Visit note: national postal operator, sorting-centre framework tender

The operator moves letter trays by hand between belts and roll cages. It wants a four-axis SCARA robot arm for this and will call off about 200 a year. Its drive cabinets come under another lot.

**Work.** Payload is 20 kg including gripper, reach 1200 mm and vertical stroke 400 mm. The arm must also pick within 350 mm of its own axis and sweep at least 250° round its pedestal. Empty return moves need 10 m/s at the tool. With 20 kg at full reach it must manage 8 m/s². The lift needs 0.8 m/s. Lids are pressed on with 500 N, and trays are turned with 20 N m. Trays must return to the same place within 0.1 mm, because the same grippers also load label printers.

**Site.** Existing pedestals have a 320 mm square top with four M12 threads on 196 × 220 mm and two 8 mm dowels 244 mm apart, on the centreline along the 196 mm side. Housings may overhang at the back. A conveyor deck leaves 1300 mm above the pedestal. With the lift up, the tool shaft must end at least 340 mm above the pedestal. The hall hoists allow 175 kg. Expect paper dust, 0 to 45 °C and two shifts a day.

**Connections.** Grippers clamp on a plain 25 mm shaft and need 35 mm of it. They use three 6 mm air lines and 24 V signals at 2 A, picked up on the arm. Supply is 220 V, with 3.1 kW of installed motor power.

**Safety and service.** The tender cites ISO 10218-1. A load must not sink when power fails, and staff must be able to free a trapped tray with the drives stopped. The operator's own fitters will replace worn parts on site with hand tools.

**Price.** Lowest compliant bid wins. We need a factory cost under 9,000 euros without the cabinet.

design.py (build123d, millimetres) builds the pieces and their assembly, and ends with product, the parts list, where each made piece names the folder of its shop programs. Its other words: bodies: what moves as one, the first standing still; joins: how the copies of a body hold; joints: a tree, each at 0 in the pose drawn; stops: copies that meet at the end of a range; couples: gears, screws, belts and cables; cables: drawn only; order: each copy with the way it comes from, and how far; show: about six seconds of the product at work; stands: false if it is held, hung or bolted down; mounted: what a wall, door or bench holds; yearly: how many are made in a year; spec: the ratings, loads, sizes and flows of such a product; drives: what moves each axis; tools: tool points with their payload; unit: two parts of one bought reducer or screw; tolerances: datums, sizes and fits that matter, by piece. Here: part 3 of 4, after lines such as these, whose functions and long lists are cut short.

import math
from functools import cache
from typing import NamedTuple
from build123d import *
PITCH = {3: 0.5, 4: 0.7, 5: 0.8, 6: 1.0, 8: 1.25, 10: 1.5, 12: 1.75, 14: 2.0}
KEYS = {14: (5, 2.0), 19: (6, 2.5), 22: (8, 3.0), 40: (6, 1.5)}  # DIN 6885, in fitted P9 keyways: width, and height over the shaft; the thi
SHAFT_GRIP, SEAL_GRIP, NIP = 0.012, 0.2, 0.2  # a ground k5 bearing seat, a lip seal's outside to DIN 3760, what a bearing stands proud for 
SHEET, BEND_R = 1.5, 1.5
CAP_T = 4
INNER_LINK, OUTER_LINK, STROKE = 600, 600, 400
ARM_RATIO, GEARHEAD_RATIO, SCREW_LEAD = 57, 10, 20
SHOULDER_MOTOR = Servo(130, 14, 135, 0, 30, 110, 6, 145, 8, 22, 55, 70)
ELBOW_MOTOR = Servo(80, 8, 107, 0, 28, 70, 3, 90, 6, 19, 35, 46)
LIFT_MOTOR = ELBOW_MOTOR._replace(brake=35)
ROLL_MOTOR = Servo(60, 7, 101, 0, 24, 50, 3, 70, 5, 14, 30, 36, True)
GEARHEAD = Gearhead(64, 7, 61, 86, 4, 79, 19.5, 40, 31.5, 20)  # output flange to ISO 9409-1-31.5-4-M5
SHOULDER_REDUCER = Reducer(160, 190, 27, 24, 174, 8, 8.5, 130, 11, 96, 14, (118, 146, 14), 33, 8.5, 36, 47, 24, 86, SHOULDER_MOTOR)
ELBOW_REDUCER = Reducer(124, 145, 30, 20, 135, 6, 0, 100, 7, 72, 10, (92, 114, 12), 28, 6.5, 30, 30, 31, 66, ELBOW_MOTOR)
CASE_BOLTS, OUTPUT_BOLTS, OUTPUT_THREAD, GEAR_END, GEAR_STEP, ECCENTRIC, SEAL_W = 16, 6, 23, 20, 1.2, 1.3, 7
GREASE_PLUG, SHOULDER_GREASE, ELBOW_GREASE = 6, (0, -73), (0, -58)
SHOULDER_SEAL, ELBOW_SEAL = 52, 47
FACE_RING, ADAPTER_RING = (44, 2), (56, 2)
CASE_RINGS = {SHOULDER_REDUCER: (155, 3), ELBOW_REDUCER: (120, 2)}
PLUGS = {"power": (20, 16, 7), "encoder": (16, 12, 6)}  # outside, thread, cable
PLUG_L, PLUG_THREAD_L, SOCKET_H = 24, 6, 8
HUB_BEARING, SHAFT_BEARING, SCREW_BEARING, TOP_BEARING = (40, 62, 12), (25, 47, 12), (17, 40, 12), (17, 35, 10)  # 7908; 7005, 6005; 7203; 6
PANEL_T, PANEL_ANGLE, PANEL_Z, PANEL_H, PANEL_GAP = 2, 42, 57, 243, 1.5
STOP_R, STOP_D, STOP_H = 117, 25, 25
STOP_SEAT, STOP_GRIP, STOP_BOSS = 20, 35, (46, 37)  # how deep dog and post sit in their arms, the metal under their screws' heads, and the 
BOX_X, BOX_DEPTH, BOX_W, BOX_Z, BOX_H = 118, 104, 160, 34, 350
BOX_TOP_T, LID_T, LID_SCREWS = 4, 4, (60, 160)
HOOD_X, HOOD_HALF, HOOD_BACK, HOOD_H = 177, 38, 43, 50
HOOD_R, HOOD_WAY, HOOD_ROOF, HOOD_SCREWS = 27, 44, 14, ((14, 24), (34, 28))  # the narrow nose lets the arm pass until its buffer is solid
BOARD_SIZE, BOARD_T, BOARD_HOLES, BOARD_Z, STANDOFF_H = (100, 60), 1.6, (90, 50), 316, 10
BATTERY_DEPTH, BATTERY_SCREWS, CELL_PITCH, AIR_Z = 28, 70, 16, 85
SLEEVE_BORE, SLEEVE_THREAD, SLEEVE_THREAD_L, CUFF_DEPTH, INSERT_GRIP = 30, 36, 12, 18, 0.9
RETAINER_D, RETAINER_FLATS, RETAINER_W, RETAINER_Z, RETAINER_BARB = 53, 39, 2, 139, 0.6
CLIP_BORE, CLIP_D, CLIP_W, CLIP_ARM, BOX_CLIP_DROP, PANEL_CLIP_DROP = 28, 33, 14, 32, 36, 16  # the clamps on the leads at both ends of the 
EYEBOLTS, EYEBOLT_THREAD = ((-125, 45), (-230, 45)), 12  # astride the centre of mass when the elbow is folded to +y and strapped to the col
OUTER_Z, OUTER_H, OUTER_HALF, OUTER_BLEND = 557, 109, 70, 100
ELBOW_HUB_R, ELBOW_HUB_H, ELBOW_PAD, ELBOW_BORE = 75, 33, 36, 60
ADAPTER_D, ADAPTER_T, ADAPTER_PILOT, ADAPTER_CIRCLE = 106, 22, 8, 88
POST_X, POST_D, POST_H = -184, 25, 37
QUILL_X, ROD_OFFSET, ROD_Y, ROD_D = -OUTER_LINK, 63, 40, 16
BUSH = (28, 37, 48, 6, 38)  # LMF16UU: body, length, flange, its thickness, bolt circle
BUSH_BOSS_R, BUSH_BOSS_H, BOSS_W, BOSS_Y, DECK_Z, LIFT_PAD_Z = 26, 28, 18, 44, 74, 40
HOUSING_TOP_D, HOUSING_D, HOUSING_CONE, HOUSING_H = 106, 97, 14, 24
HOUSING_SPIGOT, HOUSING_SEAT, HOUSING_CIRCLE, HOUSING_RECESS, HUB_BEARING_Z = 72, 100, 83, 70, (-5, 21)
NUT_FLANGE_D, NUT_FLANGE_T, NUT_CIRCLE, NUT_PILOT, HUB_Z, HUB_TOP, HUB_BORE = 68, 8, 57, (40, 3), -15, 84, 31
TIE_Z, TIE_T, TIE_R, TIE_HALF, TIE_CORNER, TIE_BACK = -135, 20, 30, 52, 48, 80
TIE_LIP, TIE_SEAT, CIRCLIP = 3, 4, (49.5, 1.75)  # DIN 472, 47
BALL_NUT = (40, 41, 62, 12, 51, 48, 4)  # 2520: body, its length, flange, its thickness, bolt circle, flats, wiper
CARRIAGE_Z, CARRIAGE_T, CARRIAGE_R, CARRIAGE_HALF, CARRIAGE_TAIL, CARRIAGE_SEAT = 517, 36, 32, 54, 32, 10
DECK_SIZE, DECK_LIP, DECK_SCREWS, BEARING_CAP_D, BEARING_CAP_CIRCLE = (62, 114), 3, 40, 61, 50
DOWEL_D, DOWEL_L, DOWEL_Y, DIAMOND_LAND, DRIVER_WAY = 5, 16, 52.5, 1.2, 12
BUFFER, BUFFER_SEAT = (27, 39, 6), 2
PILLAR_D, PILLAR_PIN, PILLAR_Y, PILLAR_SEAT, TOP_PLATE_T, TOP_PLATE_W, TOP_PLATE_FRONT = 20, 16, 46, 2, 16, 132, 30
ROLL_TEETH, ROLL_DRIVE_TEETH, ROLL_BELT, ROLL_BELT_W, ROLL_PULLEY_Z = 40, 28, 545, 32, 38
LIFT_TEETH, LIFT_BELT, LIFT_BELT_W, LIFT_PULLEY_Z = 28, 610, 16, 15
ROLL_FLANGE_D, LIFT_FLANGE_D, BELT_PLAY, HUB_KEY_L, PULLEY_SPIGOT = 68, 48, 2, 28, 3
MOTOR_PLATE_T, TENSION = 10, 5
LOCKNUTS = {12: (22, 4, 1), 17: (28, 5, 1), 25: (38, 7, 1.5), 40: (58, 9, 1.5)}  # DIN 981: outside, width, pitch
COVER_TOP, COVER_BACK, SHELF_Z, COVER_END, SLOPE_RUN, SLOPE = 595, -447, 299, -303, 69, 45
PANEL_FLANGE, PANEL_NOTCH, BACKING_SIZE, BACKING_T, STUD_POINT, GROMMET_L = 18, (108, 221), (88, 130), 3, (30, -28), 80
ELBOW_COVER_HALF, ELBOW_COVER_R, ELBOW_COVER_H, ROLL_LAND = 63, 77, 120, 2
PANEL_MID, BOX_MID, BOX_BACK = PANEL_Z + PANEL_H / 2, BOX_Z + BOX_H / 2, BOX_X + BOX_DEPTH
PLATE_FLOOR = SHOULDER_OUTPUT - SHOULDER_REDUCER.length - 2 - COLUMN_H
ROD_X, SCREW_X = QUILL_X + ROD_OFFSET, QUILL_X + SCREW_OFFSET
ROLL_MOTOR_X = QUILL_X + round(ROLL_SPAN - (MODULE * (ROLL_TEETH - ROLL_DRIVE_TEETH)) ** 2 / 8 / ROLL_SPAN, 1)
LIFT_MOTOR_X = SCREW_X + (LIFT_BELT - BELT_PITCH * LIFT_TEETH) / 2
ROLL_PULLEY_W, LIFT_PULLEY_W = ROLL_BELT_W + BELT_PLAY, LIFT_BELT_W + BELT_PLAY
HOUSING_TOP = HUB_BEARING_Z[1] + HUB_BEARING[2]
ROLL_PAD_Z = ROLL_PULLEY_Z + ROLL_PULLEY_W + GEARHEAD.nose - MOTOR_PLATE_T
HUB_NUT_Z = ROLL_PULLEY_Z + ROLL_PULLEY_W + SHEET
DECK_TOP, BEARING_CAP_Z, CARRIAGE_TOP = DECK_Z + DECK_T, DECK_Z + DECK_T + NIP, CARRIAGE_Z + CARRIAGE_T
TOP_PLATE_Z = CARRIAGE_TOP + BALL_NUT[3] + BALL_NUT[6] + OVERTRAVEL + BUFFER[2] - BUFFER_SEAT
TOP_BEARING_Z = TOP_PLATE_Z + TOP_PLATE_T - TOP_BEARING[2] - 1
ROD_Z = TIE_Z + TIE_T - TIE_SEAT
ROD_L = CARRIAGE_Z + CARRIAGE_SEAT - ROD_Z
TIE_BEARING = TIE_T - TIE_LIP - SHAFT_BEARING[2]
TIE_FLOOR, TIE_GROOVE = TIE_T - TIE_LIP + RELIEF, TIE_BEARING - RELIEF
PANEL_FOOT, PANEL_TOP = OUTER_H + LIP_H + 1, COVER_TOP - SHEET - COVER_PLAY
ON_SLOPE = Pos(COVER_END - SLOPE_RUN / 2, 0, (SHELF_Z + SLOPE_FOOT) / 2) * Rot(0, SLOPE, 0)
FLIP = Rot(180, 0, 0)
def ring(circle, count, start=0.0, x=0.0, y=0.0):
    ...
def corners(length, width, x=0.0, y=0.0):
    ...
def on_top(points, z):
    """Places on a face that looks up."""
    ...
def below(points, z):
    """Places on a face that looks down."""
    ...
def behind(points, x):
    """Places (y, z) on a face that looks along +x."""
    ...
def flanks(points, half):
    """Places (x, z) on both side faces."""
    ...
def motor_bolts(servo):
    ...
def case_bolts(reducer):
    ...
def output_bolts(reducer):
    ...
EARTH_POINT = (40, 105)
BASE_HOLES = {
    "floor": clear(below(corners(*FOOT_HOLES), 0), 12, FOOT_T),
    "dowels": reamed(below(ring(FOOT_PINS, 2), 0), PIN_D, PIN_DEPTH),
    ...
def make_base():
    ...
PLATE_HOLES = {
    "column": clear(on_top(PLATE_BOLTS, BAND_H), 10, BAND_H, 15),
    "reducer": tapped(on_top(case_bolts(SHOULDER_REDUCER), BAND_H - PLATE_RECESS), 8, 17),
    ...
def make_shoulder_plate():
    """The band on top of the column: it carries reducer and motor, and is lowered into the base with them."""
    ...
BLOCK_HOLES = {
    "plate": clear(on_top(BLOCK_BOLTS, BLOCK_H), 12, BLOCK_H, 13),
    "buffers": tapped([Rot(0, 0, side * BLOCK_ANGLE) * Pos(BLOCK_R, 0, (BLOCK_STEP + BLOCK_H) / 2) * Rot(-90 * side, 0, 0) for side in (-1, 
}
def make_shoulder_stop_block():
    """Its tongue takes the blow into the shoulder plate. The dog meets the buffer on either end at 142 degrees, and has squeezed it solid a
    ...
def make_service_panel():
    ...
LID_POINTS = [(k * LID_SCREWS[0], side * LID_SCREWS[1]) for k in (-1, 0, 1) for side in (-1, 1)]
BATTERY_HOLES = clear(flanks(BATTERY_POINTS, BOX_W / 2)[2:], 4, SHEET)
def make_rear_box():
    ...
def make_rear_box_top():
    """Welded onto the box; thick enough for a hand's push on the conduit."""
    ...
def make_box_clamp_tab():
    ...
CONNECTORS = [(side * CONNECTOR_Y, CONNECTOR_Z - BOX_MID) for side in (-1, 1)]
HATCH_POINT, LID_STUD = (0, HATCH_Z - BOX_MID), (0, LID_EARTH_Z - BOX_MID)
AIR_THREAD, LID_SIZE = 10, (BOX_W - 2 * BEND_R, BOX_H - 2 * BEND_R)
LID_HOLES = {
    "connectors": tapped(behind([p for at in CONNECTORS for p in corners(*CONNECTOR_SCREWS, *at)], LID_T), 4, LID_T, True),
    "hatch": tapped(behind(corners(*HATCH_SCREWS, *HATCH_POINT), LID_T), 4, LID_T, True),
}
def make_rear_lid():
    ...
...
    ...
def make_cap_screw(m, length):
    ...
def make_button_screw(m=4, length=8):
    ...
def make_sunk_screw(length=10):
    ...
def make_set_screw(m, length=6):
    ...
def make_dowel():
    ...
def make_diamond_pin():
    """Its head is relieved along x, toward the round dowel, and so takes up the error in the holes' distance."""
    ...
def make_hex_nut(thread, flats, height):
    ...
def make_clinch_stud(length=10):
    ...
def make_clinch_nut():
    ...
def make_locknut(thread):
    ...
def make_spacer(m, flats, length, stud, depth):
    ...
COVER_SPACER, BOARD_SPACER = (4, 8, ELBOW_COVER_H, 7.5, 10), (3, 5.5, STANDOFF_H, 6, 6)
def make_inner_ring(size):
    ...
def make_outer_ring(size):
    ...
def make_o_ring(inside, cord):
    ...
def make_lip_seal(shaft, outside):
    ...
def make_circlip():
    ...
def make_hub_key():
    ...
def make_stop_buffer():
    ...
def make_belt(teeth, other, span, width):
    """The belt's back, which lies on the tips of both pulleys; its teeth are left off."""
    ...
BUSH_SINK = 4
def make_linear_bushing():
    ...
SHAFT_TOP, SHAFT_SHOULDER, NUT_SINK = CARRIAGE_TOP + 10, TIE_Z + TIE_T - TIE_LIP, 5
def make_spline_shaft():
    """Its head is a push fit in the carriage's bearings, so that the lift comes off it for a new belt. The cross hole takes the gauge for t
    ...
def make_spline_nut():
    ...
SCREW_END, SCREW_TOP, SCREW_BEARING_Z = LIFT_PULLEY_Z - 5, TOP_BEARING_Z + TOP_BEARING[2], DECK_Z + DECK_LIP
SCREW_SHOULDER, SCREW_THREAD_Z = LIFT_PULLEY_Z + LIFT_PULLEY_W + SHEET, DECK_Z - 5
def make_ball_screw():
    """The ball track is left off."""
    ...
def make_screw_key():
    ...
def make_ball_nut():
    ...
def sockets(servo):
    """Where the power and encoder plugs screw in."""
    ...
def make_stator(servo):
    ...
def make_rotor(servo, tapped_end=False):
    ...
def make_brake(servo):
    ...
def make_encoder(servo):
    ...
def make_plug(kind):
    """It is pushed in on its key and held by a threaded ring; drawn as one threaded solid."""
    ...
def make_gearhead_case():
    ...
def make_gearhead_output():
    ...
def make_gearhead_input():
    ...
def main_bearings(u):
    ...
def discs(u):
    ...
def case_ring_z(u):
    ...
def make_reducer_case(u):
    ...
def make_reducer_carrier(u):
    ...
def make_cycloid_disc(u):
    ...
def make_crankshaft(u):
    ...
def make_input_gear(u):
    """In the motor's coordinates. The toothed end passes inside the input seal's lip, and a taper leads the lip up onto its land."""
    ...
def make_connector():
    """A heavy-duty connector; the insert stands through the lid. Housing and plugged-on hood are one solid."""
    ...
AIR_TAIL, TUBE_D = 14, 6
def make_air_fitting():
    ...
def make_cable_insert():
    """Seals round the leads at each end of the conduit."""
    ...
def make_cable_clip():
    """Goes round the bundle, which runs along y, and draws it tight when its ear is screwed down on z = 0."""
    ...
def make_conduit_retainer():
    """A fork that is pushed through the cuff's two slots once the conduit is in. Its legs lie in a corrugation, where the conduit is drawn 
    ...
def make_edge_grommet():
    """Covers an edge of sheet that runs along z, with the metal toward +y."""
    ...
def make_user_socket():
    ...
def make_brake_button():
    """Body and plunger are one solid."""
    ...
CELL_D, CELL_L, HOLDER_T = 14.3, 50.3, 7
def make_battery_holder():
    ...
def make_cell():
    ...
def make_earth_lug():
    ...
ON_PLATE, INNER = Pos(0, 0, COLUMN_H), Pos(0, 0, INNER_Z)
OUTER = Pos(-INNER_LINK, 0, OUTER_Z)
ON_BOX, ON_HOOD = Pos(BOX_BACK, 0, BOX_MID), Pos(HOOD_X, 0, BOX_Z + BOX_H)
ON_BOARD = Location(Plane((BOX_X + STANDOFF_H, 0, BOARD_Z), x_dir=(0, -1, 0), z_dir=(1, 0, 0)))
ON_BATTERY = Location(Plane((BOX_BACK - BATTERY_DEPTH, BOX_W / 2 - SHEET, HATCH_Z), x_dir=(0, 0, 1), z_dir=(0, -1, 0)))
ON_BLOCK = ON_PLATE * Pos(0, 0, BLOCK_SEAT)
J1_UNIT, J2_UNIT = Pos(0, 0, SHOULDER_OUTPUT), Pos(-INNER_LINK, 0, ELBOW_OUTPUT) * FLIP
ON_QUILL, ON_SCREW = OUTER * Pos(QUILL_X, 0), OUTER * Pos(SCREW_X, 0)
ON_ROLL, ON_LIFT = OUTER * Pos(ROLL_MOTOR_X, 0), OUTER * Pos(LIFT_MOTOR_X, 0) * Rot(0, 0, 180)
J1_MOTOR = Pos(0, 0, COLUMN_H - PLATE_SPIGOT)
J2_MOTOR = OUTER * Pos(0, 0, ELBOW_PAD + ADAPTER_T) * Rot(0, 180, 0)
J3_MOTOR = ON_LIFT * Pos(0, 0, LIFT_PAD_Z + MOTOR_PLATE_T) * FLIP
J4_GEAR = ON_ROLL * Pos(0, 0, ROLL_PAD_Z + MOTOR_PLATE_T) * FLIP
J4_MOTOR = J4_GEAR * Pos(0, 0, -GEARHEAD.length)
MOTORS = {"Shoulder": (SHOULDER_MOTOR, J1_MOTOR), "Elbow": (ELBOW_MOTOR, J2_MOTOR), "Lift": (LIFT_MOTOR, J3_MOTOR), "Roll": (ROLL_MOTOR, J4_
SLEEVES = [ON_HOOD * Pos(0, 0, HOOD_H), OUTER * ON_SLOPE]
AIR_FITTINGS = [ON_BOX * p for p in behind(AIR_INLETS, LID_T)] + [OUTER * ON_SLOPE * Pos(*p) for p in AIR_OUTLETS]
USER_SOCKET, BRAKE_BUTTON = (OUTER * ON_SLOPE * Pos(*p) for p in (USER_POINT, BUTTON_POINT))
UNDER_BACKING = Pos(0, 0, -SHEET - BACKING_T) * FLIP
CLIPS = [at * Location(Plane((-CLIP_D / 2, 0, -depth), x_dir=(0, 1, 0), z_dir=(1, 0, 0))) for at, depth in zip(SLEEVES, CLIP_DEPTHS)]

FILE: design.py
EARTH_STUDS = [OUTER * ON_SLOPE * Pos(*STUD_POINT, -SHEET) * FLIP, ON_BOX * behind([LID_STUD], LID_T)[0] * FLIP]
EARTH_LUGS = [behind([EARTH_POINT], BOX_X)[0] * Rot(0, 0, 180), *(OUTER * p * Rot(0, 0, 180) for p in on_top(EARTH_BOSSES, LIFT_PAD_Z)),
              EARTH_STUDS[0] * Pos(0, 0, BACKING_T) * Rot(0, 0, 180), EARTH_STUDS[1] * Pos(0, 0, LID_T)]
GREASE_PLUGS = [ON_PLATE * PLATE_HOLES["grease"].places[0], *(INNER * INNER_HOLES[f"{joint} grease"].places[0] for joint in ("shoulder", "elbow")), OUTER * Pos(*ELBOW_GREASE, ELBOW_HUB_H)]
WASHER, SEAL_WASHER = (12, 6.4, 1.6), (11, 6.7, 1)  # ISO 7089 M6; bonded seal M6
SERRATED = {4: (8, 4.3, 0.8), 5: (10, 5.3, 1)}  # DIN 6798 A, as tightened; the teeth, which cut through a cover's coat and earth it, are left off


def up(z):
    return Pos(0, 0, z)


def seats(origin, holes):
    """Where the heads of screws bear in these clearance holes."""
    return [origin * p * up(-holes.sink_depth) for p in holes.places]


def over(origin, holes, grip):
    """Where the heads of screws bear that pass through grip into these tapped holes."""
    return [origin * p * up(grip) for p in holes.places]


def motor_screws(servo, origin):
    return [origin * p for p in below(motor_bolts(servo), -servo.flange)]


def case_screws(u, origin):
    return [origin * p for p in on_top(case_bolts(u), -u.flange_at - u.sunk)]


def earthed(places):
    """The screws of a cover: the last one bears on a serrated washer."""
    return [*places[:-1], places[-1] * up(SERRATED[4][2])]


def copies(places, piece):
    return [place * piece for place in places]


def set_screw_place(p):
    return behind([(0, p.screw_z)], p.bore / 2 + KEYS[p.bore][1] + 6)[0]


if __name__ == "__main__":
    U1, U2 = SHOULDER_REDUCER, ELBOW_REDUCER
    plate_screws = over(OUTER, OUTER_HOLES["roll motor"], MOTOR_PLATE_T) + over(OUTER, OUTER_HOLES["lift motor"], MOTOR_PLATE_T)
    cover_screws = {"panel": over(Location(), BASE_HOLES["panel"], PANEL_T), "hatch": over(ON_BOX, LID_HOLES["hatch"], SHEET),
                    "tall": [OUTER * p for p in flanks(COVER_SCREWS, OUTER_HALF)], "elbow": over(OUTER, OUTER_HOLES["spacers"], ELBOW_COVER_H + SHEET)}
    dowels = over(OUTER, OUTER_HOLES["dowels"], -DOWEL_L / 2)
    gear_ends = [at * up(servo.shaft_l + GEAR_END) for servo, at in (MOTORS["Shoulder"], MOTORS["Elbow"])]
    hub_bearings = [ON_QUILL * up(z) for z in HUB_BEARING_Z]
    shaft_bearings = [ON_QUILL * up(z) for z in (CARRIAGE_Z, CARRIAGE_TOP - SHAFT_BEARING[2])]
    screw_bearings = [ON_SCREW * up(SCREW_BEARING_Z + k * SCREW_BEARING[2]) for k in (0, 1)]
    assembly = Compound(children=[
        Location() * make_base(),  # Base-1
        ON_PLATE * make_shoulder_plate(),  # Shoulder plate-1
        *copies(seats(ON_PLATE, PLATE_HOLES["column"]), make_cap_screw(10, 35)),  # Column screw
        ON_BLOCK * make_shoulder_stop_block(),  # Shoulder stop block-1
        *copies(seats(ON_BLOCK, BLOCK_HOLES["plate"]), make_cap_screw(12, 35)),  # Stop block screw
        *copies(over(ON_BLOCK, BLOCK_HOLES["buffers"], 0), make_stop_buffer()),  # Shoulder stop buffer
        up(PANEL_MID) * make_service_panel(),  # Service panel-1
        *copies(earthed(cover_screws["panel"]), make_button_screw()),  # Service panel screw with thread lock
        *copies([places[-1] for places in cover_screws.values()], flat_ring(*SERRATED[4])),  # Cover earthing washer
        ON_PLATE * up(PLATE_FLOOR - SEAL_W) * make_lip_seal(U1.gear, SHOULDER_SEAL + SEAL_GRIP),  # Shoulder input seal-1
        J1_MOTOR * make_stator(SHOULDER_MOTOR),  # Shoulder motor stator-1
        J1_MOTOR * make_rotor(SHOULDER_MOTOR, True),  # Shoulder motor rotor-1
        J1_MOTOR * make_encoder(SHOULDER_MOTOR),  # Shoulder encoder-1
        *copies(motor_screws(SHOULDER_MOTOR, J1_MOTOR), make_cap_screw(8, 30)),  # Shoulder motor screw
        J1_MOTOR * make_input_gear(U1),  # Shoulder input gear-1
        *copies(gear_ends, flat_ring(*SEAL_WASHER)),  # Input gear sealing washer
        *copies([at * up(SEAL_WASHER[2]) for at in gear_ends], make_cap_screw(6, 30)),  # Input gear screw with thread lock
        J1_UNIT * make_reducer_case(U1),  # Shoulder reducer case-1
        J1_UNIT * make_reducer_carrier(U1),  # Shoulder reducer carrier-1
        *copies([J1_UNIT * up(z) * Rot(0, 0, 180 * k) for k, z in enumerate(discs(U1))], make_cycloid_disc(U1)),  # Shoulder cycloid disc
        *copies([J1_UNIT * Pos(*p) for p in ring(U1.crank_circle, 2)], make_crankshaft(U1)),  # Shoulder crankshaft
        *copies([J1_UNIT * up(z) for z in main_bearings(U1)], make_inner_ring(U1.bearing)),  # Shoulder main bearing inner ring
        *copies([J1_UNIT * up(z) for z in main_bearings(U1)], make_outer_ring(U1.bearing)),  # Shoulder main bearing outer ring
        J1_UNIT * up(-U1.nose_h) * FLIP * make_lip_seal(U1.nose, U1.bearing[1]),  # Shoulder output seal-1
        J1_UNIT * up(case_ring_z(U1)) * make_o_ring(*CASE_RINGS[U1]),  # Shoulder O-ring-1
        *copies([at * up(-0.75) for at in (J1_UNIT, J2_UNIT)], make_o_ring(*FACE_RING)),  # Carrier O-ring
        *copies(case_screws(U1, J1_UNIT), make_cap_screw(8, 30)),  # Shoulder case screw
        ON_BOX * make_rear_box(),  # Rear box-1
        ON_BOX * up(BOX_H / 2 - BOX_TOP_T) * make_rear_box_top(),  # Rear box top-1
        CLIPS[0] * Pos(CLIP_ARM, 0, -BOX_TOP_T) * make_box_clamp_tab(),  # Box clamp tab-1
        *copies(CLIPS, make_cable_clip()),  # Cable clamp
        *copies([at * Pos(CLIP_ARM, 0, 2) for at in CLIPS], make_cap_screw(5, 8)),  # Cable clamp screw with thread lock
        *copies(over(Location(), BASE_HOLES["box"], SHEET), flat_ring(*SERRATED[5])),  # Rear box washer
        *copies(over(Location(), BASE_HOLES["box"], SHEET + SERRATED[5][2]), make_cap_screw(5, 12)),  # Rear box screw with thread lock
        *copies([ON_BOX * p * FLIP for p in behind(LID_POINTS, -SHEET)], make_clinch_nut()),  # Box nut
        ON_BOX * make_rear_lid(),  # Rear lid-1
        *copies([ON_BOX * p for p in behind(LID_POINTS, LID_T)], make_button_screw()),  # Lid screw with thread lock
        ON_BOX * behind(CONNECTORS, LID_T)[0] * make_connector(),  # Power connector-1
        ON_BOX * behind(CONNECTORS, LID_T)[1] * make_connector(),  # Signal connector-1
        *copies(over(ON_BOX, LID_HOLES["connectors"], CAP_T), make_button_screw()),  # Connector screw
        ON_BOX * behind([HATCH_POINT], LID_T)[0] * Rot(0, 0, 90) * make_battery_hatch(),  # Battery hatch-1
        *copies(earthed(cover_screws["hatch"]), make_button_screw()),  # Hatch screw with thread lock
        *copies(over(Location(), BASE_HOLES["board"], 0), make_spacer(*BOARD_SPACER)),  # Board standoff
        ON_BOARD * make_encoder_board(),  # Encoder board-1
        *copies([ON_BOARD * p for p in on_top(corners(*BOARD_HOLES), BOARD_T)], make_cap_screw(3, 6)),  # Board screw
        ON_BATTERY * make_battery_holder(),  # Battery holder-1
        *copies([ON_BATTERY * p for p in behind([(side * CELL_PITCH / 2, 2 + CELL_D / 2) for side in (-1, 1)], -CELL_L / 2)], make_cell()),  # Encoder battery cell
        *copies(seats(ON_BOX, BATTERY_HOLES), make_button_screw()),  # Battery holder screw
        ON_HOOD * make_conduit_box(),  # Conduit box-1
        *copies(seats(ON_HOOD, HOOD_HOLES), make_cap_screw(5, 50)),  # Conduit box screw with thread lock
        *copies(SLEEVES, make_conduit_sleeve()),  # Conduit sleeve
        *copies([SLEEVES[0] * up(-SLEEVE_THREAD_L), SLEEVES[1] * Rot(0, 180, 0)], make_cable_insert()),  # Cable sealing insert
        *copies([at * up(RETAINER_Z + 0.1) for at in SLEEVES], make_conduit_retainer()),  # Conduit retainer
        SLEEVES[1] * UNDER_BACKING * make_hex_nut(SLEEVE_THREAD, 44, 7),  # Sleeve nut-1
        *copies(AIR_FITTINGS, make_air_fitting()),  # Air fitting
        *copies([at * up(-LID_T) * FLIP for at in AIR_FITTINGS[:3]] + [at * UNDER_BACKING for at in AIR_FITTINGS[3:]], make_hex_nut(AIR_THREAD, 14, 4)),  # Air fitting nut
        USER_SOCKET * make_user_socket(),  # User socket-1
        USER_SOCKET * UNDER_BACKING * make_hex_nut(USER_THREAD, 20, 4),  # User socket nut-1
        BRAKE_BUTTON * make_brake_button(),  # Brake release button-1
        BRAKE_BUTTON * UNDER_BACKING * make_hex_nut(BUTTON_THREAD, 14, 3),  # Button nut-1
        *copies(EARTH_LUGS, make_earth_lug()),  # Earth lug
        *copies([at * up(1) for at in EARTH_LUGS[:3]], make_button_screw()),  # Earth screw with thread lock
        *copies(EARTH_STUDS, make_clinch_stud()),  # Earth stud
        *copies([at * up(1) for at in EARTH_LUGS[3:]], make_hex_nut(4, 7, 3.2)),  # Earth nut with thread lock
        *copies([at * sockets(servo)["power"] for servo, at in MOTORS.values()], make_plug("power")),  # Power plug
        *copies([at * sockets(servo)["encoder"] for servo, at in MOTORS.values()], make_plug("encoder")),  # Encoder plug
        INNER * make_inner_arm(),  # Inner arm-1
        *copies(seats(INNER, INNER_HOLES["shoulder"]), make_cap_screw(U1.output_bolt, 40)),  # Shoulder carrier screw
        *copies(seats(INNER, INNER_HOLES["elbow"]), make_cap_screw(U2.output_bolt, 35)),  # Elbow carrier screw
        *copies(over(INNER, INNER_HOLES["eyebolts"], 0), make_set_screw(EYEBOLT_THREAD, 12)),  # Eyebolt hole plug
        INNER * up(SHOULDER_CAP_Z) * make_shoulder_cap(),  # Shoulder cap-1
        INNER * Pos(-INNER_LINK, 0, CAP_T) * FLIP * make_elbow_cap(),  # Elbow cap-1
        *copies(over(INNER, INNER_HOLES["shoulder cap"], CAP_T) + over(INNER, INNER_HOLES["elbow cap"], CAP_T), make_sunk_screw()),  # Arm cap screw
        INNER * Pos(-STOP_R, 0) * FLIP * make_stop_dog(),  # Shoulder stop dog-1
        OUTER * Pos(POST_X, 0) * FLIP * make_stop_post(),  # Elbow stop post-1
        *copies(over(INNER, INNER_HOLES["dog"], STOP_GRIP) + over(OUTER, OUTER_HOLES["post"], STOP_GRIP), make_cap_screw(10, 50)),  # Stop screw
        J2_UNIT * make_reducer_case(U2),  # Elbow reducer case-1
        J2_UNIT * make_reducer_carrier(U2),  # Elbow reducer carrier-1

        *copies([J2_UNIT * up(z) * Rot(0, 0, 180 * k) for k, z in enumerate(discs(U2))], make_cycloid_disc(U2)),  # Elbow cycloid disc
        *copies([J2_UNIT * Pos(*p) for p in ring(U2.crank_circle, 2)], make_crankshaft(U2)),  # Elbow crankshaft
        *copies([J2_UNIT * up(z) for z in main_bearings(U2)], make_inner_ring(U2.bearing)),  # Elbow main bearing inner ring
        *copies([J2_UNIT * up(z) for z in main_bearings(U2)], make_outer_ring(U2.bearing)),  # Elbow main bearing outer ring
        J2_UNIT * up(-U2.nose_h) * FLIP * make_lip_seal(U2.nose, U2.bearing[1]),  # Elbow output seal-1
        J2_UNIT * up(case_ring_z(U2)) * make_o_ring(*CASE_RINGS[U2]),  # Elbow O-ring-1
        *copies(case_screws(U2, J2_UNIT), make_cap_screw(6, 30)),  # Elbow case screw
        OUTER * make_outer_arm(),  # Outer arm-1
        *copies(GREASE_PLUGS, make_set_screw(GREASE_PLUG)),  # Grease plug with thread sealant
        OUTER * up(ELBOW_PAD) * make_elbow_adapter(),  # Elbow motor adapter-1
        *copies(seats(OUTER * up(ELBOW_PAD), ADAPTER_HOLES["arm"]), make_cap_screw(6, 25)),  # Adapter screw
        OUTER * up(ELBOW_PAD - ADAPTER_PILOT + SEAL_W) * FLIP * make_lip_seal(U2.gear, ELBOW_SEAL + SEAL_GRIP),  # Elbow input seal-1
        OUTER * up(ELBOW_PAD - ADAPTER_PILOT / 2) * make_o_ring(*ADAPTER_RING),  # Adapter O-ring-1
        J2_MOTOR * make_stator(ELBOW_MOTOR),  # Elbow motor stator-1
        J2_MOTOR * make_rotor(ELBOW_MOTOR, True),  # Elbow motor rotor-1
        J2_MOTOR * make_encoder(ELBOW_MOTOR),  # Elbow encoder-1
        J2_MOTOR * make_input_gear(U2),  # Elbow input gear-1
        *copies(motor_screws(ELBOW_MOTOR, J2_MOTOR), make_cap_screw(6, 20)),  # Elbow motor screw
        ON_QUILL * make_spline_housing(),  # Spline housing-1
        *copies(seats(ON_QUILL, HOUSING_HOLES["arm"]), make_cap_screw(5, 20)),  # Housing screw
        ON_QUILL * up(-HOUSING_H) * FLIP * make_housing_cap(),  # Housing cap-1
        *copies(over(ON_QUILL, HOUSING_HOLES["cap"], CAP_T), make_sunk_screw()),  # Housing cap screw
        *copies(hub_bearings, make_inner_ring(HUB_BEARING)),  # Hub bearing inner ring
        *copies(hub_bearings, make_outer_ring(HUB_BEARING)),  # Hub bearing outer ring
        hub_bearings[0] * up(HUB_BEARING[2]) * make_hub_bearing_spacer(),  # Hub bearing spacer-1
        ON_QUILL * make_spline_hub(),  # Spline hub-1
        ON_QUILL * up(HUB_KEY_Z) * make_hub_key(),  # Hub key-1
        ON_QUILL * up(HOUSING_TOP) * make_pulley_spacer(),  # Pulley spacer-1
        *copies([ON_QUILL * up(ROLL_PULLEY_Z + z) for z in (-SHEET, ROLL_PULLEY_W)], make_roll_pulley_flange()),  # Roll pulley flange
        ON_QUILL * up(ROLL_PULLEY_Z) * make_roll_pulley(),  # Roll pulley-1
        ON_QUILL * up(HUB_NUT_Z) * make_locknut(40),  # Hub locknut-1
        ON_QUILL * make_spline_nut(),  # Spline nut-1
        *copies(over(ON_QUILL, HUB_HOLES, NUT_FLANGE_T - NUT_SINK), make_cap_screw(5, 10)),  # Spline nut screw with thread lock
        ON_QUILL * make_spline_shaft(),  # Spline shaft-1
        ON_QUILL * up(CARRIAGE_TOP) * make_locknut(25),  # Shaft locknut-1
        ON_QUILL * up(ROLL_PULLEY_Z + BELT_PLAY / 2) * make_belt(ROLL_TEETH, ROLL_DRIVE_TEETH, ROLL_MOTOR_X - QUILL_X, ROLL_BELT_W),  # Roll belt-1
        ON_ROLL * up(ROLL_PAD_Z) * make_roll_motor_plate(),  # Roll motor plate-1
        J4_GEAR * make_gearhead_case(),  # Roll gearhead case-1
        J4_GEAR * make_gearhead_output(),  # Roll gearhead output-1
        J4_GEAR * make_gearhead_input(),  # Roll gearhead input-1
        *copies(over(ON_ROLL * up(ROLL_PAD_Z), ROLL_PLATE_HOLES, GEARHEAD.flange_t), make_cap_screw(4, 12)),  # Gearhead screw
        J4_MOTOR * make_stator(ROLL_MOTOR),  # Roll motor stator-1
        J4_MOTOR * make_rotor(ROLL_MOTOR),  # Roll motor rotor-1
        J4_MOTOR * make_encoder(ROLL_MOTOR),  # Roll encoder-1
        *copies(motor_screws(ROLL_MOTOR, J4_MOTOR), make_cap_screw(5, 16)),  # Roll motor screw
        ON_ROLL * up(ROLL_PULLEY_Z) * make_roll_drive_pulley(),  # Roll drive pulley-1
        *copies(seats(ON_ROLL * up(ROLL_PULLEY_Z), DRIVE_PULLEY_HOLES), make_cap_screw(5, 40)),  # Drive pulley screw with thread lock
        ON_LIFT * up(LIFT_PAD_Z) * make_lift_motor_plate(),  # Lift motor plate-1
        J3_MOTOR * make_stator(LIFT_MOTOR),  # Lift motor stator-1
        J3_MOTOR * make_rotor(LIFT_MOTOR, True),  # Lift motor rotor-1
        J3_MOTOR * make_brake(LIFT_MOTOR),  # Lift brake-1
        J3_MOTOR * make_encoder(LIFT_MOTOR),  # Lift encoder-1
        *copies(motor_screws(LIFT_MOTOR, J3_MOTOR), make_cap_screw(6, 16)),  # Lift motor screw
        ON_LIFT * up(LIFT_PULLEY_Z) * make_lift_drive_pulley(),  # Lift drive pulley-1
        ON_LIFT * up(LIFT_PULLEY_Z) * set_screw_place(LIFT_DRIVE_PULLEY) * make_set_screw(4),  # Pulley set screw with thread lock-1
        ON_LIFT * up(LIFT_PULLEY_Z - SHEET) * make_lift_drive_flange(),  # Lift drive flange-1
        ON_LIFT * up(LIFT_PULLEY_Z - SHEET) * FLIP * make_button_screw(6, 12),  # Drive flange screw with thread lock-1
        *copies(plate_screws, flat_ring(*WASHER)),  # Motor plate washer
        *copies([at * up(WASHER[2]) for at in plate_screws], make_cap_screw(6, 25)),  # Motor plate screw
        ON_SCREW * up(LIFT_PULLEY_Z + BELT_PLAY / 2) * make_belt(LIFT_TEETH, LIFT_TEETH, LIFT_MOTOR_X - SCREW_X, LIFT_BELT_W),  # Lift belt-1
        ON_SCREW * up(DECK_Z) * make_lift_base(),  # Lift base-1
        *copies(seats(ON_SCREW * up(DECK_Z), DECK_HOLES["arm"]), make_cap_screw(6, 40)),  # Lift base screw
        dowels[0] * make_dowel(),  # Lift base dowel-1
        dowels[1] * Rot(0, 0, math.degrees(math.atan2(DOWEL_Y, DECK_SCREWS / 2))) * make_diamond_pin(),  # Lift base diamond pin-1
        *copies(screw_bearings, make_inner_ring(SCREW_BEARING)),  # Fixed bearing inner ring
        *copies(screw_bearings, make_outer_ring(SCREW_BEARING)),  # Fixed bearing outer ring
        ON_SCREW * up(BEARING_CAP_Z) * make_bearing_cap(),  # Bearing cap-1
        *copies(seats(ON_SCREW * up(BEARING_CAP_Z), BEARING_CAP_HOLES), make_sunk_screw()),  # Bearing cap screw
        *copies([ON_SCREW * up(z) for z in (BEARING_CAP_Z + CAP_T - BUFFER_SEAT, TOP_PLATE_Z + BUFFER_SEAT - BUFFER[2])], make_lift_buffer()),  # Lift buffer
        ON_SCREW * make_ball_screw(),  # Ball screw-1
        ON_SCREW * up(SCREW_BEARING_Z) * FLIP * make_locknut(17),  # Bearing locknut-1
        ON_SCREW * up(LIFT_PULLEY_Z) * make_screw_key(),  # Screw key-1
        ON_SCREW * up(LIFT_PULLEY_Z) * make_lift_pulley(),  # Lift pulley-1
        ON_SCREW * up(LIFT_PULLEY_Z + LIFT_PULLEY_W) * make_lift_pulley_flange(),  # Lift pulley flange-1
        ON_SCREW * up(LIFT_PULLEY_Z) * FLIP * make_locknut(12),  # Pulley locknut-1
        *copies([ON_SCREW * p for p in on_top(PILLARS, DECK_TOP - PILLAR_SEAT)], make_lift_pillar()),  # Lift pillar
        *copies(seats(ON_SCREW * up(DECK_Z), DECK_HOLES["pillars"]), make_cap_screw(8, 30)),  # Pillar foot screw
        ON_SCREW * up(TOP_PLATE_Z) * make_lift_top_plate(),  # Lift top plate-1
        *copies(seats(ON_SCREW * up(TOP_PLATE_Z), TOP_PLATE_HOLES["pillars"]), make_cap_screw(8, 20)),  # Pillar head screw with thread lock
        ON_SCREW * up(TOP_BEARING_Z) * make_inner_ring(TOP_BEARING),  # Top bearing inner ring-1
        ON_SCREW * up(TOP_BEARING_Z) * make_outer_ring(TOP_BEARING),  # Top bearing outer ring-1
        ON_QUILL * up(CARRIAGE_Z) * make_carriage(),  # Carriage-1
        ON_SCREW * up(CARRIAGE_TOP) * make_ball_nut(),  # Ball nut-1
        *copies(over(ON_QUILL * up(CARRIAGE_Z), CARRIAGE_HOLES["nut"], BALL_NUT[3]), make_cap_screw(6, 25)),  # Ball nut screw
        *copies(shaft_bearings, make_inner_ring(SHAFT_BEARING)),  # Carriage bearing inner ring
        *copies(shaft_bearings, make_outer_ring(SHAFT_BEARING)),  # Carriage bearing outer ring
        shaft_bearings[0] * up(SHAFT_BEARING[2]) * make_carriage_bearing_spacer(),  # Carriage bearing spacer-1
        *copies([OUTER * Pos(*p) for p in RODS], make_linear_bushing()),  # Linear bushing
        *copies(over(OUTER, OUTER_HOLES["bushings"], BUSH[3] - BUSH_SINK), make_cap_screw(4, 12)),  # Bushing screw with thread lock
        *copies([OUTER * p for p in on_top(RODS, ROD_Z)], make_guide_rod()),  # Guide rod
        *copies(seats(ON_QUILL * up(CARRIAGE_Z), CARRIAGE_HOLES["rods"]), make_cap_screw(8, 30)),  # Rod head screw
        ON_QUILL * up(TIE_Z) * make_tie_plate(),  # Tie plate-1
        *copies(seats(ON_QUILL * up(TIE_Z), TIE_HOLES), make_cap_screw(8, 20)),  # Rod foot screw
        ON_QUILL * up(TIE_Z + TIE_BEARING) * make_inner_ring(SHAFT_BEARING),  # Tie bearing inner ring-1
        ON_QUILL * up(TIE_Z + TIE_BEARING) * make_outer_ring(SHAFT_BEARING),  # Tie bearing outer ring-1
        ON_QUILL * up(TIE_Z + TIE_GROOVE - CIRCLIP[1]) * make_circlip(),  # Tie circlip-1
        OUTER * make_entry_panel(),  # Entry panel-1
        OUTER * ON_SLOPE * up(-SHEET - BACKING_T) * make_backing_plate(),  # Backing plate-1
        CLIPS[1] * Pos(CLIP_ARM, 0, -BACKING_T) * make_panel_clamp_tab(),  # Panel clamp tab-1
        *copies([OUTER * Pos(COVER_END - SHEET / 2, side * PANEL_NOTCH[0] / 2, PANEL_FOOT + 4) * Rot(0, 0, 90 - 90 * side) for side in (1, -1)], make_edge_grommet()),  # Edge grommet
        *copies([OUTER * p * FLIP for p in flanks(PANEL_NUTS, OUTER_HALF - 2 * SHEET)], make_clinch_nut()),  # Panel nut
        *copies(over(ON_SCREW * up(TOP_PLATE_Z), TOP_PLATE_HOLES["panel"], SHEET), make_button_screw()),  # Entry panel screw with thread lock
        OUTER * make_tall_cover(),  # Tall cover-1
        OUTER * up(COVER_TOP - SHEET) * make_tall_cover_top(),  # Tall cover top-1
        *copies(earthed(cover_screws["tall"]), make_button_screw()),  # Tall cover screw with thread lock
        *copies(over(OUTER, OUTER_HOLES["spacers"], 0), make_spacer(*COVER_SPACER)),  # Cover spacer
        OUTER * up(OUTER_H) * make_elbow_cover(),  # Elbow cover-1
        OUTER * up(OUTER_H + ELBOW_COVER_H) * make_elbow_cover_top(),  # Elbow cover top-1
        *copies(earthed(cover_screws["elbow"]), make_button_screw()),  # Elbow cover screw with thread lock
        *copies(over(OUTER, OUTER_HOLES["cover feet"], 0), make_elbow_cover_foot()),  # Elbow cover foot
        *copies(over(OUTER, OUTER_HOLES["cover feet"], SHEET), make_button_screw(3)),  # Cover foot screw with thread lock
    ])


# ================================================================ the product
def many(name, last, first=1):
    return [f"{name}-{k}" for k in range(first, last + 1)]


def one(*names):
    return [f"{name}-1" for name in names]


def point(place, *xyz):
    return [round(v, 2) for v in (place * Pos(*xyz or (0, 0, 0))).position]


def way(place, *xyz):
    return [round(v, 4) for v in (place * Pos(*xyz)).position - place.position]


def male(d, pitch, z0, z1):
    return {"male": True, "d": d, "pitch": pitch, "from": [0, 0, z0], "to": [0, 0, z1]}


def female(d, pitch, depth, place=Location()):
    return {"male": False, "d": d, "pitch": pitch, "from": point(place), "to": point(place, 0, 0, -depth)}


def bought(name, grams, finish="steel", material="steel", **more):
    return {"bought": name, "grams": grams, "finish": finish, "material": material, **more}


def motor(axis, name, grams):
    """A bought servo motor's parts, each with its share of the catalogue mass."""
    servo = MOTORS[axis][0]
    seat = {kind: [female(PLUGS[kind][1], 1, PLUG_THREAD_L + 1.5, place)] for kind, place in sockets(servo).items()}
    end = {"threads": [female(6, 1, 14, up(servo.shaft_l))]} if axis != "Roll" else {}
    return {f"{axis} motor stator": bought(name, 0.7 * grams, "black paint", threads=seat["power"]), f"{axis} motor rotor": bought(name, 0.24 * grams, **end),
            f"{axis} encoder": bought(name, 0.06 * grams, "black plastic", "PA6-GF30", threads=seat["encoder"])}


def reducer(axis, u, name, grams):
    """A bought reducer's parts, each with its share of the catalogue mass."""
    tapped_face = [female(u.output_bolt, PITCH[u.output_bolt], OUTPUT_THREAD, p) for p in on_top(output_bolts(u), 0)]
    return {f"{axis} reducer case": bought(name, 0.33 * grams, "blackened steel"), f"{axis} reducer carrier": bought(name, 0.31 * grams, threads=tapped_face),
            f"{axis} cycloid disc": bought(name, 0.075 * grams), f"{axis} crankshaft": bought(name, 0.025 * grams), f"{axis} input gear": bought(name, 0.04 * grams),
            f"{axis} main bearing inner ring": bought(name, 0.02 * grams), f"{axis} main bearing outer ring": bought(name, 0.04 * grams),
            f"{axis} output seal": bought(name, 25, "black rubber", "rubber NBR")}


def bearing(place, name, grams=None):
    if not grams:
        return {f"{place} bearing {part} ring": {"bought": name} for part in ("inner", "outer")}
    return {f"{place} bearing inner ring": bought(name, 0.35 * grams), f"{place} bearing outer ring": bought(name, 0.65 * grams)}


def spacer(name, size, grams, *look):
    m, _, length, stud, depth = size
    return bought(f"{name} M{m} x {length}, male and female", grams, *look, threads=[male(m, PITCH[m], 0, -stud), female(m, PITCH[m], depth, up(length))])


def locknut(thread, grams):
    d, width, pitch = LOCKNUTS[thread]
    return bought(f"bearing locknut DIN 981 M{thread}x{pitch}, self-locking", grams, "blackened steel", threads=[female(thread, pitch, width, up(width))])


WHITE, ALLOY, STEEL_SHEET, STEEL_PLATE = "#f2f2ef paint", "aluminium 6061-T6", "steel DC01", "mild steel S235"
MADE = {
    "Base": ("cast iron", WHITE), "Shoulder plate": ("cast iron", WHITE), "Service panel": (STEEL_SHEET, WHITE), "Rear box": (STEEL_SHEET, WHITE), "Rear lid": (STEEL_PLATE, WHITE),
    "Conduit box": (ALLOY, WHITE), "Conduit sleeve": (ALLOY, "black paint"), "Encoder board": ("FR4", "green plastic"),
    "Inner arm": ("cast iron", WHITE), "Shoulder cap": ("aluminium 5052-H32", WHITE), "Elbow cap": ("aluminium 5052-H32", WHITE), "Shoulder stop dog": ("alloy steel 42CrMo4", WHITE),
    "Outer arm": ("aluminium A356", WHITE), "Elbow stop post": ("brass C360", "brass"), "Elbow motor adapter": (ALLOY, "aluminium"),
    "Spline housing": ("steel C45", "nickel steel"), "Housing cap": ("steel C45", "nickel steel"), "Spline hub": ("alloy steel 42CrMo4", "blackened steel"), "Pulley spacer": ("steel C45", "blackened steel"),
    "Roll pulley": (ALLOY, "aluminium"), "Roll drive pulley": (ALLOY, "aluminium"), "Lift pulley": (ALLOY, "aluminium"), "Lift drive pulley": (ALLOY, "aluminium"),
    "Roll pulley flange": (STEEL_SHEET, "zinc steel"), "Lift pulley flange": (STEEL_SHEET, "zinc steel"), "Roll motor plate": (ALLOY, "aluminium"), "Lift motor plate": (ALLOY, "aluminium"),
    "Lift base": (ALLOY, "aluminium"), "Bearing cap": ("steel C45", "blackened steel"), "Lift buffer": ("rubber NBR", "black rubber"), "Lift pillar": ("steel C45", "blackened steel"),
    "Lift top plate": (ALLOY, "aluminium"), "Carriage": (ALLOY, "aluminium"), "Tie plate": (ALLOY, "aluminium"),
    "Entry panel": (STEEL_SHEET, WHITE), "Tall cover": (STEEL_SHEET, WHITE), "Tall cover top": (STEEL_SHEET, WHITE), "Elbow cover": (STEEL_SHEET, WHITE), "Elbow cover top": (STEEL_SHEET, WHITE),
    "Rear box top": (STEEL_PLATE, WHITE), "Backing plate": (STEEL_PLATE, "zinc steel"), "Box clamp tab": (STEEL_PLATE, WHITE), "Panel clamp tab": (STEEL_PLATE, "zinc steel"),
    "Shoulder stop block": ("steel C45", WHITE), "Hub bearing spacer": ("steel C45", "blackened steel"), "Carriage bearing spacer": ("steel C45", "blackened steel"),
    "Lift drive flange": (STEEL_SHEET, "zinc steel"), "Battery hatch": (STEEL_SHEET, WHITE), "Elbow cover foot": (STEEL_SHEET, WHITE),
}
CUT_THREADS = {"Conduit sleeve": [male(SLEEVE_THREAD, 1.5, 0, -SLEEVE_THREAD_L)], "Conduit box": [female(SLEEVE_THREAD, 1.5, HOOD_ROOF, up(HOOD_H))],
               "Spline hub": [male(HUB_BEARING[0], 1.5, HUB_NUT_Z - 0.5, HUB_TOP)]}
STANDARD = {
    "ISO4762 M14x40": ["Shoulder carrier screw"], "ISO4762 M12x35": ["Stop block screw"], "ISO4762 M10x50": ["Stop screw"], "ISO4762 M10x35": ["Column screw", "Elbow carrier screw"],
    "ISO4762 M8x30": ["Shoulder motor screw", "Shoulder case screw", "Pillar foot screw", "Rod head screw"], "ISO4762 M8x20": ["Pillar head screw with thread lock", "Rod foot screw"],
    "ISO4762 M6x40": ["Lift base screw"], "ISO4762 M6x30": ["Input gear screw with thread lock", "Elbow case screw"], "ISO4762 M6x25": ["Adapter screw", "Motor plate screw", "Ball nut screw"],
    "ISO4762 M6x20": ["Elbow motor screw"], "ISO4762 M6x16": ["Lift motor screw"], "ISO4762 M5x50": ["Conduit box screw with thread lock"], "ISO4762 M5x40": ["Drive pulley screw with thread lock"],
    "ISO4762 M5x20": ["Housing screw"], "ISO4762 M5x16": ["Roll motor screw"], "ISO4762 M5x12": ["Rear box screw with thread lock"], "ISO4762 M5x10": ["Spline nut screw with thread lock"],
    "ISO4762 M5x8": ["Cable clamp screw with thread lock"], "ISO4762 M4x12": ["Bushing screw with thread lock", "Gearhead screw"], "ISO4762 M3x6": ["Board screw"],
    "ISO7380 M4x8": ["Service panel screw with thread lock", "Lid screw with thread lock", "Hatch screw with thread lock", "Connector screw", "Battery holder screw", "Earth screw with thread lock",
                     "Entry panel screw with thread lock", "Tall cover screw with thread lock", "Elbow cover screw with thread lock"],
    "ISO7380 M6x12": ["Drive flange screw with thread lock"], "ISO7380 M3x8": ["Cover foot screw with thread lock"], "ISO4026 M12x12": ["Eyebolt hole plug"], "ISO2338 5x16": ["Lift base dowel"],
    "ISO10642 M4x10": ["Arm cap screw", "Housing cap screw", "Bearing cap screw"], "ISO4026 M4x6": ["Pulley set screw with thread lock"], "ISO4026 M6x6": ["Grease plug with thread sealant"],
    "ISO7089 M6": ["Motor plate washer"], "STUD M4x10": ["Earth stud"], "ISO4032 M4": ["Earth nut with thread lock"],
    "CLINCH M4": ["Box nut", "Panel nut"], "ORING 155x3": ["Shoulder O-ring"], "ORING 120x2": ["Elbow O-ring"], "ORING 44x2": ["Carrier O-ring"], "ORING 56x2": ["Adapter O-ring"],
}
LIFT_SERVO = "AC servo motor 80 flange, 750 W, 2.39 N m, 3000 rpm, 220 V 4.2 A, 23-bit absolute encoder, holding brake 24 V 3.2 N m"
PLANETARY = f"low-backlash planetary gearbox 64 with flange output, ratio {GEARHEAD_RATIO}, 40 N m, tilting moment 125 N m"
BALL_SCREW, BALL_SPLINE = "ground ball screw 25 x 20 lead with flanged nut, ends machined", "hollow ball spline 30 with flanged nut, ends machined"
BATTERY = "encoder battery, 2 lithium cells ER14505 3.6 V 2.4 Ah, non-rechargeable, in a holder with lead and plug"
PIECES = {
    **{name: {"folder": name.lower().replace(" ", "_"), "material": material, "finish": finish, **({"threads": CUT_THREADS[name]} if name in CUT_THREADS else {})}
       for name, (material, finish) in MADE.items()},
    **{name: {"bought": size, **({"finish": "zinc steel"} if size.startswith(("ISO7380", "ISO10642")) else {})} for size, names in STANDARD.items() for name in names},
    **motor("Shoulder", "AC servo motor 130 flange, 1000 W, 4.77 N m, 2000 rpm (4000 at most), 220 V 5.5 A, 23-bit absolute encoder", 7000),
    **motor("Elbow", "AC servo motor 80 flange, 750 W, 2.39 N m, 3000 rpm (6000 at most), 220 V 4.2 A, 23-bit absolute encoder", 2900),
    **motor("Lift", LIFT_SERVO, 2900), "Lift brake": bought(LIFT_SERVO, 800, "black paint"),
    **motor("Roll", "AC servo motor 60 flange, 600 W, 1.91 N m, 3000 rpm, 220 V 3.6 A, 23-bit absolute encoder", 1800),
    **reducer("Shoulder", SHOULDER_REDUCER, f"two-stage cycloidal reducer RV-40E, ratio {ARM_RATIO}, 412 N m, with angular-contact main bearings", 9700),
    **reducer("Elbow", ELBOW_REDUCER, f"two-stage cycloidal reducer RV-20E, ratio {ARM_RATIO}, 167 N m, with angular-contact main bearings", 4900),
    "Roll gearhead case": bought(PLANETARY, 750, "aluminium", threads=[female(5, PITCH[5], 12, p) for p in below(motor_bolts(ROLL_MOTOR), -GEARHEAD.length)]),
    "Roll gearhead output": bought(PLANETARY, 380, threads=[female(5, PITCH[5], 8, p) for p in on_top(DRIVE_PULLEY_BOLTS, GEARHEAD.nose)]), "Roll gearhead input": bought(PLANETARY, 120),
    "Ball screw": bought(BALL_SCREW, 2000, threads=[male(12, 1, SCREW_END, LIFT_PULLEY_Z + 1), male(17, 1, SCREW_THREAD_Z, SCREW_BEARING_Z + 0.5)]), "Ball nut": bought(BALL_SCREW, 450),
    "Spline shaft": bought(BALL_SPLINE, 2950, "chrome", threads=[male(25, 1.5, CARRIAGE_TOP - 0.5, SHAFT_TOP)]), "Spline nut": bought(BALL_SPLINE, 600, "chrome"),
    **bearing("Hub", "sealed angular-contact bearing 7908, 40 x 62 x 12, matched for a light preload", 110), **bearing("Fixed", "sealed angular-contact bearing 7203, 17 x 40 x 12", 65),
    **bearing("Carriage", "sealed angular-contact bearing 7005, 25 x 47 x 12, matched for a light preload", 75), **bearing("Top", "BEARING 6003"), **bearing("Tie", "BEARING 6005"),
    "Hub locknut": locknut(40, 85), "Shaft locknut": locknut(25, 28), "Bearing locknut": locknut(17, 13), "Pulley locknut": locknut(12, 7),
    "Guide rod": bought(f"hardened and ground linear shaft {ROD_D} h6 x {ROD_L}, 60 HRC, hard-chromed, both ends tapped M8", 1000, "chrome", "bearing steel 100Cr6",
                        threads=[female(8, PITCH[8], end_holes(ROD_L).thread, p) for p in end_holes(ROD_L).places]),
    "Linear bushing": bought("flanged linear ball bushing LMF16UU", 120), "Tie circlip": bought("retaining ring DIN 472 47 x 1.75", 7, "blackened steel", "spring steel", flexible=True),
    "Lift base diamond pin": bought(f"hardened locating pin with diamond head, {DOWEL_D} x {DOWEL_L}", 2),
    "Hub key": bought(f"parallel key DIN 6885-3 6 x 4 x {HUB_KEY_L}", 5), "Screw key": bought("parallel key DIN 6885 5 x 5 x 14", 3),
    "Roll belt": bought(f"toothed belt AT5 Gen III, 5 mm pitch, {ROLL_BELT_W} wide, {ROLL_BELT} long", 62, "black rubber", "rubber"),
    "Lift belt": bought(f"toothed belt AT5, 5 mm pitch, {LIFT_BELT_W} wide, {LIFT_BELT} long", 34, "black rubber", "rubber"),
    "Shoulder input seal": bought("radial shaft seal 36 x 52 x 7 NBR", 12, "black rubber", "rubber NBR"), "Elbow input seal": bought("radial shaft seal 30 x 47 x 7 NBR", 10, "black rubber", "rubber NBR"),
    "Shoulder stop buffer": bought("polyurethane stop buffer 25 x 20 on a steel plate with M8 stud", 22, "light grey plastic", "TPU", threads=[male(8, PITCH[8], 0, -12)]),
    "Cover spacer": spacer("hexagon spacer", COVER_SPACER, 48, "zinc steel"), "Board standoff": spacer("hexagon standoff", BOARD_SPACER, 2, "nickel brass", "brass"),
    "Rear box washer": bought("serrated lock washer DIN 6798 A 5.3", 0.3, "zinc steel", "spring steel"), "Cover earthing washer": bought("serrated lock washer DIN 6798 A 4.3", 0.2, "zinc steel", "spring steel"),
    "Cable clamp": bought(f"rubber-lined cable clamp DIN 3016, {CLIP_BORE} across, for M5", 14, "zinc steel"),
    "Brake release button": bought("momentary push button M12 with guard ring, 24 V 2 A", 12, "nickel brass", "brass", threads=[male(BUTTON_THREAD, 0.75, 0, -12)]),
    "Button nut": bought("panel nut M12x0.75", 1.4, "nickel brass", "brass", threads=[female(BUTTON_THREAD, 0.75, 3, up(3))]),
    "Power connector": bought("heavy-duty connector size 10B with hood, 18 poles and earth, 500 V 16 A", 330, "black paint", "aluminium A380"),
    "Signal connector": bought("heavy-duty connector size 10B with hood, 42 poles and earth, 250 V 10 A", 330, "black paint", "aluminium A380"),
    "Input gear sealing washer": bought("bonded sealing washer M6, 6.7 x 11 x 1, steel with an NBR lip", 0.4, "zinc steel"),
    "Conduit retainer": bought("fork clip for corrugated conduit 42.5", 1, "black plastic", "PA6", flexible=True),
    "Edge grommet": bought(f"self-adhesive rubber edge grommet strip for 1.5 mm sheet, {GROMMET_L} long", 1, "black rubber", "rubber EPDM"),
    "Power plug": bought("keyed motor plug M16, 6 poles, 400 V 15 A", 25, "black plastic", "PA6-GF30", threads=[male(PLUGS["power"][1], 1, 0, -PLUG_THREAD_L)]),
    "Encoder plug": bought("keyed encoder plug M12, 8 poles, screened all round", 22, "nickel brass", "brass", threads=[male(PLUGS["encoder"][1], 1, 0, -PLUG_THREAD_L)]),
    "Air fitting": bought("bulkhead push-in fitting for 6 mm tube, 8 bar", 14, "nickel brass", "brass", threads=[male(AIR_THREAD, 1, 0, -AIR_TAIL)]),
    "Air fitting nut": bought("bulkhead nut M10x1", 3, "nickel brass", "brass", threads=[female(AIR_THREAD, 1, 4, up(4))]),
    "User socket": bought("panel socket M16, 12 poles, 24 V 2 A", 18, "nickel brass", "brass", threads=[male(USER_THREAD, 1.5, 0, -AIR_TAIL)]),
    "User socket nut": bought("locknut M16x1.5", 5, "nickel brass", "brass", threads=[female(USER_THREAD, 1.5, 4, up(4))]),
    "Cable sealing insert": bought("slit multi-hole cable grommet, 30 across, for 11 leads", 5, "black rubber", "rubber NBR"),
    "Sleeve nut": bought("conduit locknut M36x1.5", 38, "nickel brass", "brass", threads=[female(SLEEVE_THREAD, 1.5, 7, up(7))]),
    "Battery holder": bought(BATTERY, 16, "black plastic", "ABS", threads=[female(4, PITCH[4], HOLDER_T, p) for p in below(ring(BATTERY_SCREWS, 2), 0)]), "Encoder battery cell": bought(BATTERY, 18, "purple plastic"),
    "Earth lug": bought("ring terminal M4 for 2.5 mm2", 2, "tin", "copper"),
}


def turning(axis):
    """What turns with a reducer's carrier. Crankshafts and discs also spin and orbit in it."""
    return [f"{axis} reducer carrier-1", *many(f"{axis} cycloid disc", 2), *many(f"{axis} crankshaft", 2), *many(f"{axis} main bearing inner ring", 2)]


def standing(axis):
    return [f"{axis} reducer case-1", f"{axis} output seal-1", *many(f"{axis} main bearing outer ring", 2)]


def rings(place, k=1):
    return [f"{place} bearing inner ring-{k}", f"{place} bearing outer ring-{k}"]


def servo_parts(axis):
    return one(f"{axis} motor stator", f"{axis} motor rotor", f"{axis} encoder")


BODIES = {
    "base": one("Base"),
    "shoulder rotor": one("Shoulder motor rotor", "Shoulder input gear", "Input gear sealing washer", "Input gear screw with thread lock"),
    "inner arm": [*one("Inner arm", "Shoulder cap", "Elbow cap", "Shoulder stop dog", "Stop screw"), *turning("Shoulder"), *turning("Elbow"), *many("Carrier O-ring", 2), *many("Grease plug with thread sealant", 3, 2),
                  *many("Shoulder carrier screw", OUTPUT_BOLTS), *many("Elbow carrier screw", OUTPUT_BOLTS), *many("Arm cap screw", 10), *many("Eyebolt hole plug", 2)],

    "outer arm": [*one("Outer arm", "Elbow stop post", "Elbow O-ring", "Elbow motor adapter", "Adapter O-ring", "Elbow input seal", "Elbow motor stator", "Elbow encoder", "Spline housing", "Housing cap", "Roll belt",
                       "Roll motor plate", "Roll gearhead case", "Roll motor stator", "Roll encoder", "Lift motor plate", "Lift motor stator", "Lift brake", "Lift encoder", "Lift belt", "Lift base",
                       "Bearing cap", "Lift top plate", "Top bearing outer ring", "Entry panel", "Tall cover", "Tall cover top", "Elbow cover", "Elbow cover top", "Sleeve nut", "User socket", "User socket nut",
                       "Backing plate", "Panel clamp tab", "Earth stud", "Earth nut with thread lock", "Brake release button", "Button nut", "Lift base dowel", "Lift base diamond pin"),
                  "Cable clamp-2", "Cable clamp screw with thread lock-2", *many("Cover earthing washer", 4, 3),
                  *standing("Elbow"), "Stop screw-2", "Grease plug with thread sealant-4", "Conduit sleeve-2", "Conduit retainer-2", "Cable sealing insert-2", *many("Edge grommet", 2),
                  *many("Earth lug", 4, 2), *many("Earth screw with thread lock", 3, 2), *many("Air fitting", 6, 4), *many("Air fitting nut", 6, 4), *many("Power plug", 4, 2), *many("Encoder plug", 4, 2),
                  *(copy for name, count in (("Elbow case screw", CASE_BOLTS), ("Adapter screw", 4), ("Elbow motor screw", 4), ("Housing screw", 6), ("Housing cap screw", 6), ("Hub bearing outer ring", 2),
                                             ("Gearhead screw", 8), ("Roll motor screw", 4), ("Lift motor screw", 4), ("Motor plate washer", 8), ("Motor plate screw", 8), ("Lift base screw", 4),
                                             ("Elbow cover foot", 2), ("Cover foot screw with thread lock", 2),
                                             ("Fixed bearing outer ring", 2), ("Bearing cap screw", 4), ("Lift buffer", 2), ("Lift pillar", 2), ("Pillar foot screw", 2), ("Pillar head screw with thread lock", 2),
                                             ("Linear bushing", 2), ("Bushing screw with thread lock", 8), ("Panel nut", 6), ("Entry panel screw with thread lock", 2), ("Tall cover screw with thread lock", 10), ("Cover spacer", 3), ("Elbow cover screw with thread lock", 3))
                    for copy in many(name, count))],
    "elbow rotor": [*one("Elbow motor rotor", "Elbow input gear"), "Input gear sealing washer-2", "Input gear screw with thread lock-2"],
    "lift rotor": one("Lift motor rotor", "Lift drive pulley", "Pulley set screw with thread lock", "Lift drive flange", "Drive flange screw with thread lock"),
    "lift screw": [*one("Ball screw", "Bearing locknut", "Screw key", "Lift pulley", "Lift pulley flange", "Pulley locknut", "Top bearing inner ring"), *many("Fixed bearing inner ring", 2)],
    "carriage": [*one("Carriage", "Ball nut", "Tie plate", "Tie bearing outer ring", "Tie circlip"), *many("Ball nut screw", 6), *many("Carriage bearing outer ring", 2), *many("Guide rod", 2),
                 *many("Rod head screw", 2), *many("Rod foot screw", 2)],
    "shaft": [*one("Spline shaft", "Shaft locknut", "Carriage bearing spacer", "Tie bearing inner ring"), *many("Carriage bearing inner ring", 2)],
    "hub": [*one("Spline hub", "Hub key", "Hub bearing spacer", "Pulley spacer", "Roll pulley", "Hub locknut", "Spline nut"), *many("Roll pulley flange", 2), *many("Hub bearing inner ring", 2), *many("Spline nut screw with thread lock", 6)],
    "roll gear": [*one("Roll gearhead output", "Roll drive pulley"), *many("Drive pulley screw with thread lock", 4)],
    "roll rotor": one("Roll motor rotor", "Roll gearhead input"),
}
UP, DOWN, BACK, FRONT, LEFT, RIGHT = [0, 0, 1], [0, 0, -1], [1, 0, 0], [-1, 0, 0], [0, -1, 0], [0, 1, 0]
OFF_SLOPE, UNDER_SLOPE = way(ON_SLOPE, 0, 0, 1), way(ON_SLOPE, 0, 0, -1)


def hinge(name, on, moves, place, **more):
    return {"name": name, "type": "hinge", "on": on, "moves": moves, "at": point(place), "axis": UP, **more}


def put(what, source=None, travel=50):
    what = [what] if isinstance(what, str) else what
    return {"put": what, "from": source, "travel": travel} if source else {"put": what}


def group(name, *steps):
    return {"group": name, "steps": list(steps)}


def geared_motor(axis, k, side):
    """A motor takes its input gear on the bench."""
    return group(f"{axis.lower()} motor", put(servo_parts(axis)), put(f"{axis} input gear-1", side, 70), put(f"Input gear sealing washer-{k}", side), put(f"Input gear screw with thread lock-{k}", side))


ORDER = [
    put("Base-1"),
    geared_motor("Shoulder", 1, UP),
    group("shoulder reducer", put([*standing("Shoulder"), *turning("Shoulder")]), put("Shoulder O-ring-1", DOWN), put("Carrier O-ring-1", UP)),
    group("shoulder drive", put("Shoulder plate-1"), put("Shoulder input seal-1", UP, 70), put("Grease plug with thread sealant-1", DOWN), put("@shoulder reducer", UP, 90), put(many("Shoulder case screw", CASE_BOLTS), UP, 60),
          put("@shoulder motor", DOWN, 100), put(many("Shoulder motor screw", 4), DOWN, 180)),
    group("stop block", put("Shoulder stop block-1"), *(put(f"Shoulder stop buffer-{k}", way(place, 0, 0, 1), 20) for k, place in enumerate(BLOCK_HOLES["buffers"].places, 1))),
    put("@shoulder drive", UP, 230), put(many("Column screw", 7), UP, 70), put("@stop block", UP), put(many("Stop block screw", 2), UP, 60),
    group("inner arm", put("Inner arm-1"), put("Shoulder stop dog-1", DOWN), put("Stop screw-1", DOWN, 70), put("Grease plug with thread sealant-2", UP, 130), put("Grease plug with thread sealant-3", DOWN, 100),
          put(many("Eyebolt hole plug", 2), UP)),
    put("@inner arm", UP), put(many("Shoulder carrier screw", OUTPUT_BOLTS), UP, 150), put("Shoulder cap-1", UP), put(many("Arm cap screw", 6), UP),
    group("hub", put("Spline hub-1"), put(rings("Hub", 1), UP, 100), put("Hub bearing spacer-1", UP, 90)),
    group("spline housing", put("Spline housing-1"), put("@hub", DOWN, 120), put(rings("Hub", 2), UP, 70), put("Pulley spacer-1", UP, 60),
          put("Roll pulley flange-1", UP), put("Hub key-1", BACK, 20), put("Roll pulley-1", UP), put("Roll pulley flange-2", UP), put("Hub locknut-1", UP)),
    group("lift frame", put("Lift base-1"), put(rings("Fixed", 1), UP), put(rings("Fixed", 2), UP), put("Bearing cap-1", UP), put(many("Bearing cap screw", 4), UP), put("Lift buffer-1", UP),
          put(many("Lift pillar", 2), UP), put(many("Pillar foot screw", 2), DOWN)),
    group("carriage", put("Carriage-1"), put(rings("Carriage", 1), DOWN), put("Carriage bearing spacer-1", UP), put(rings("Carriage", 2), UP), put(one("Ball screw", "Ball nut"), UP, 560), put(many("Ball nut screw", 6), UP)),
    group("top plate", put("Lift top plate-1"), put("Lift buffer-2", DOWN)),
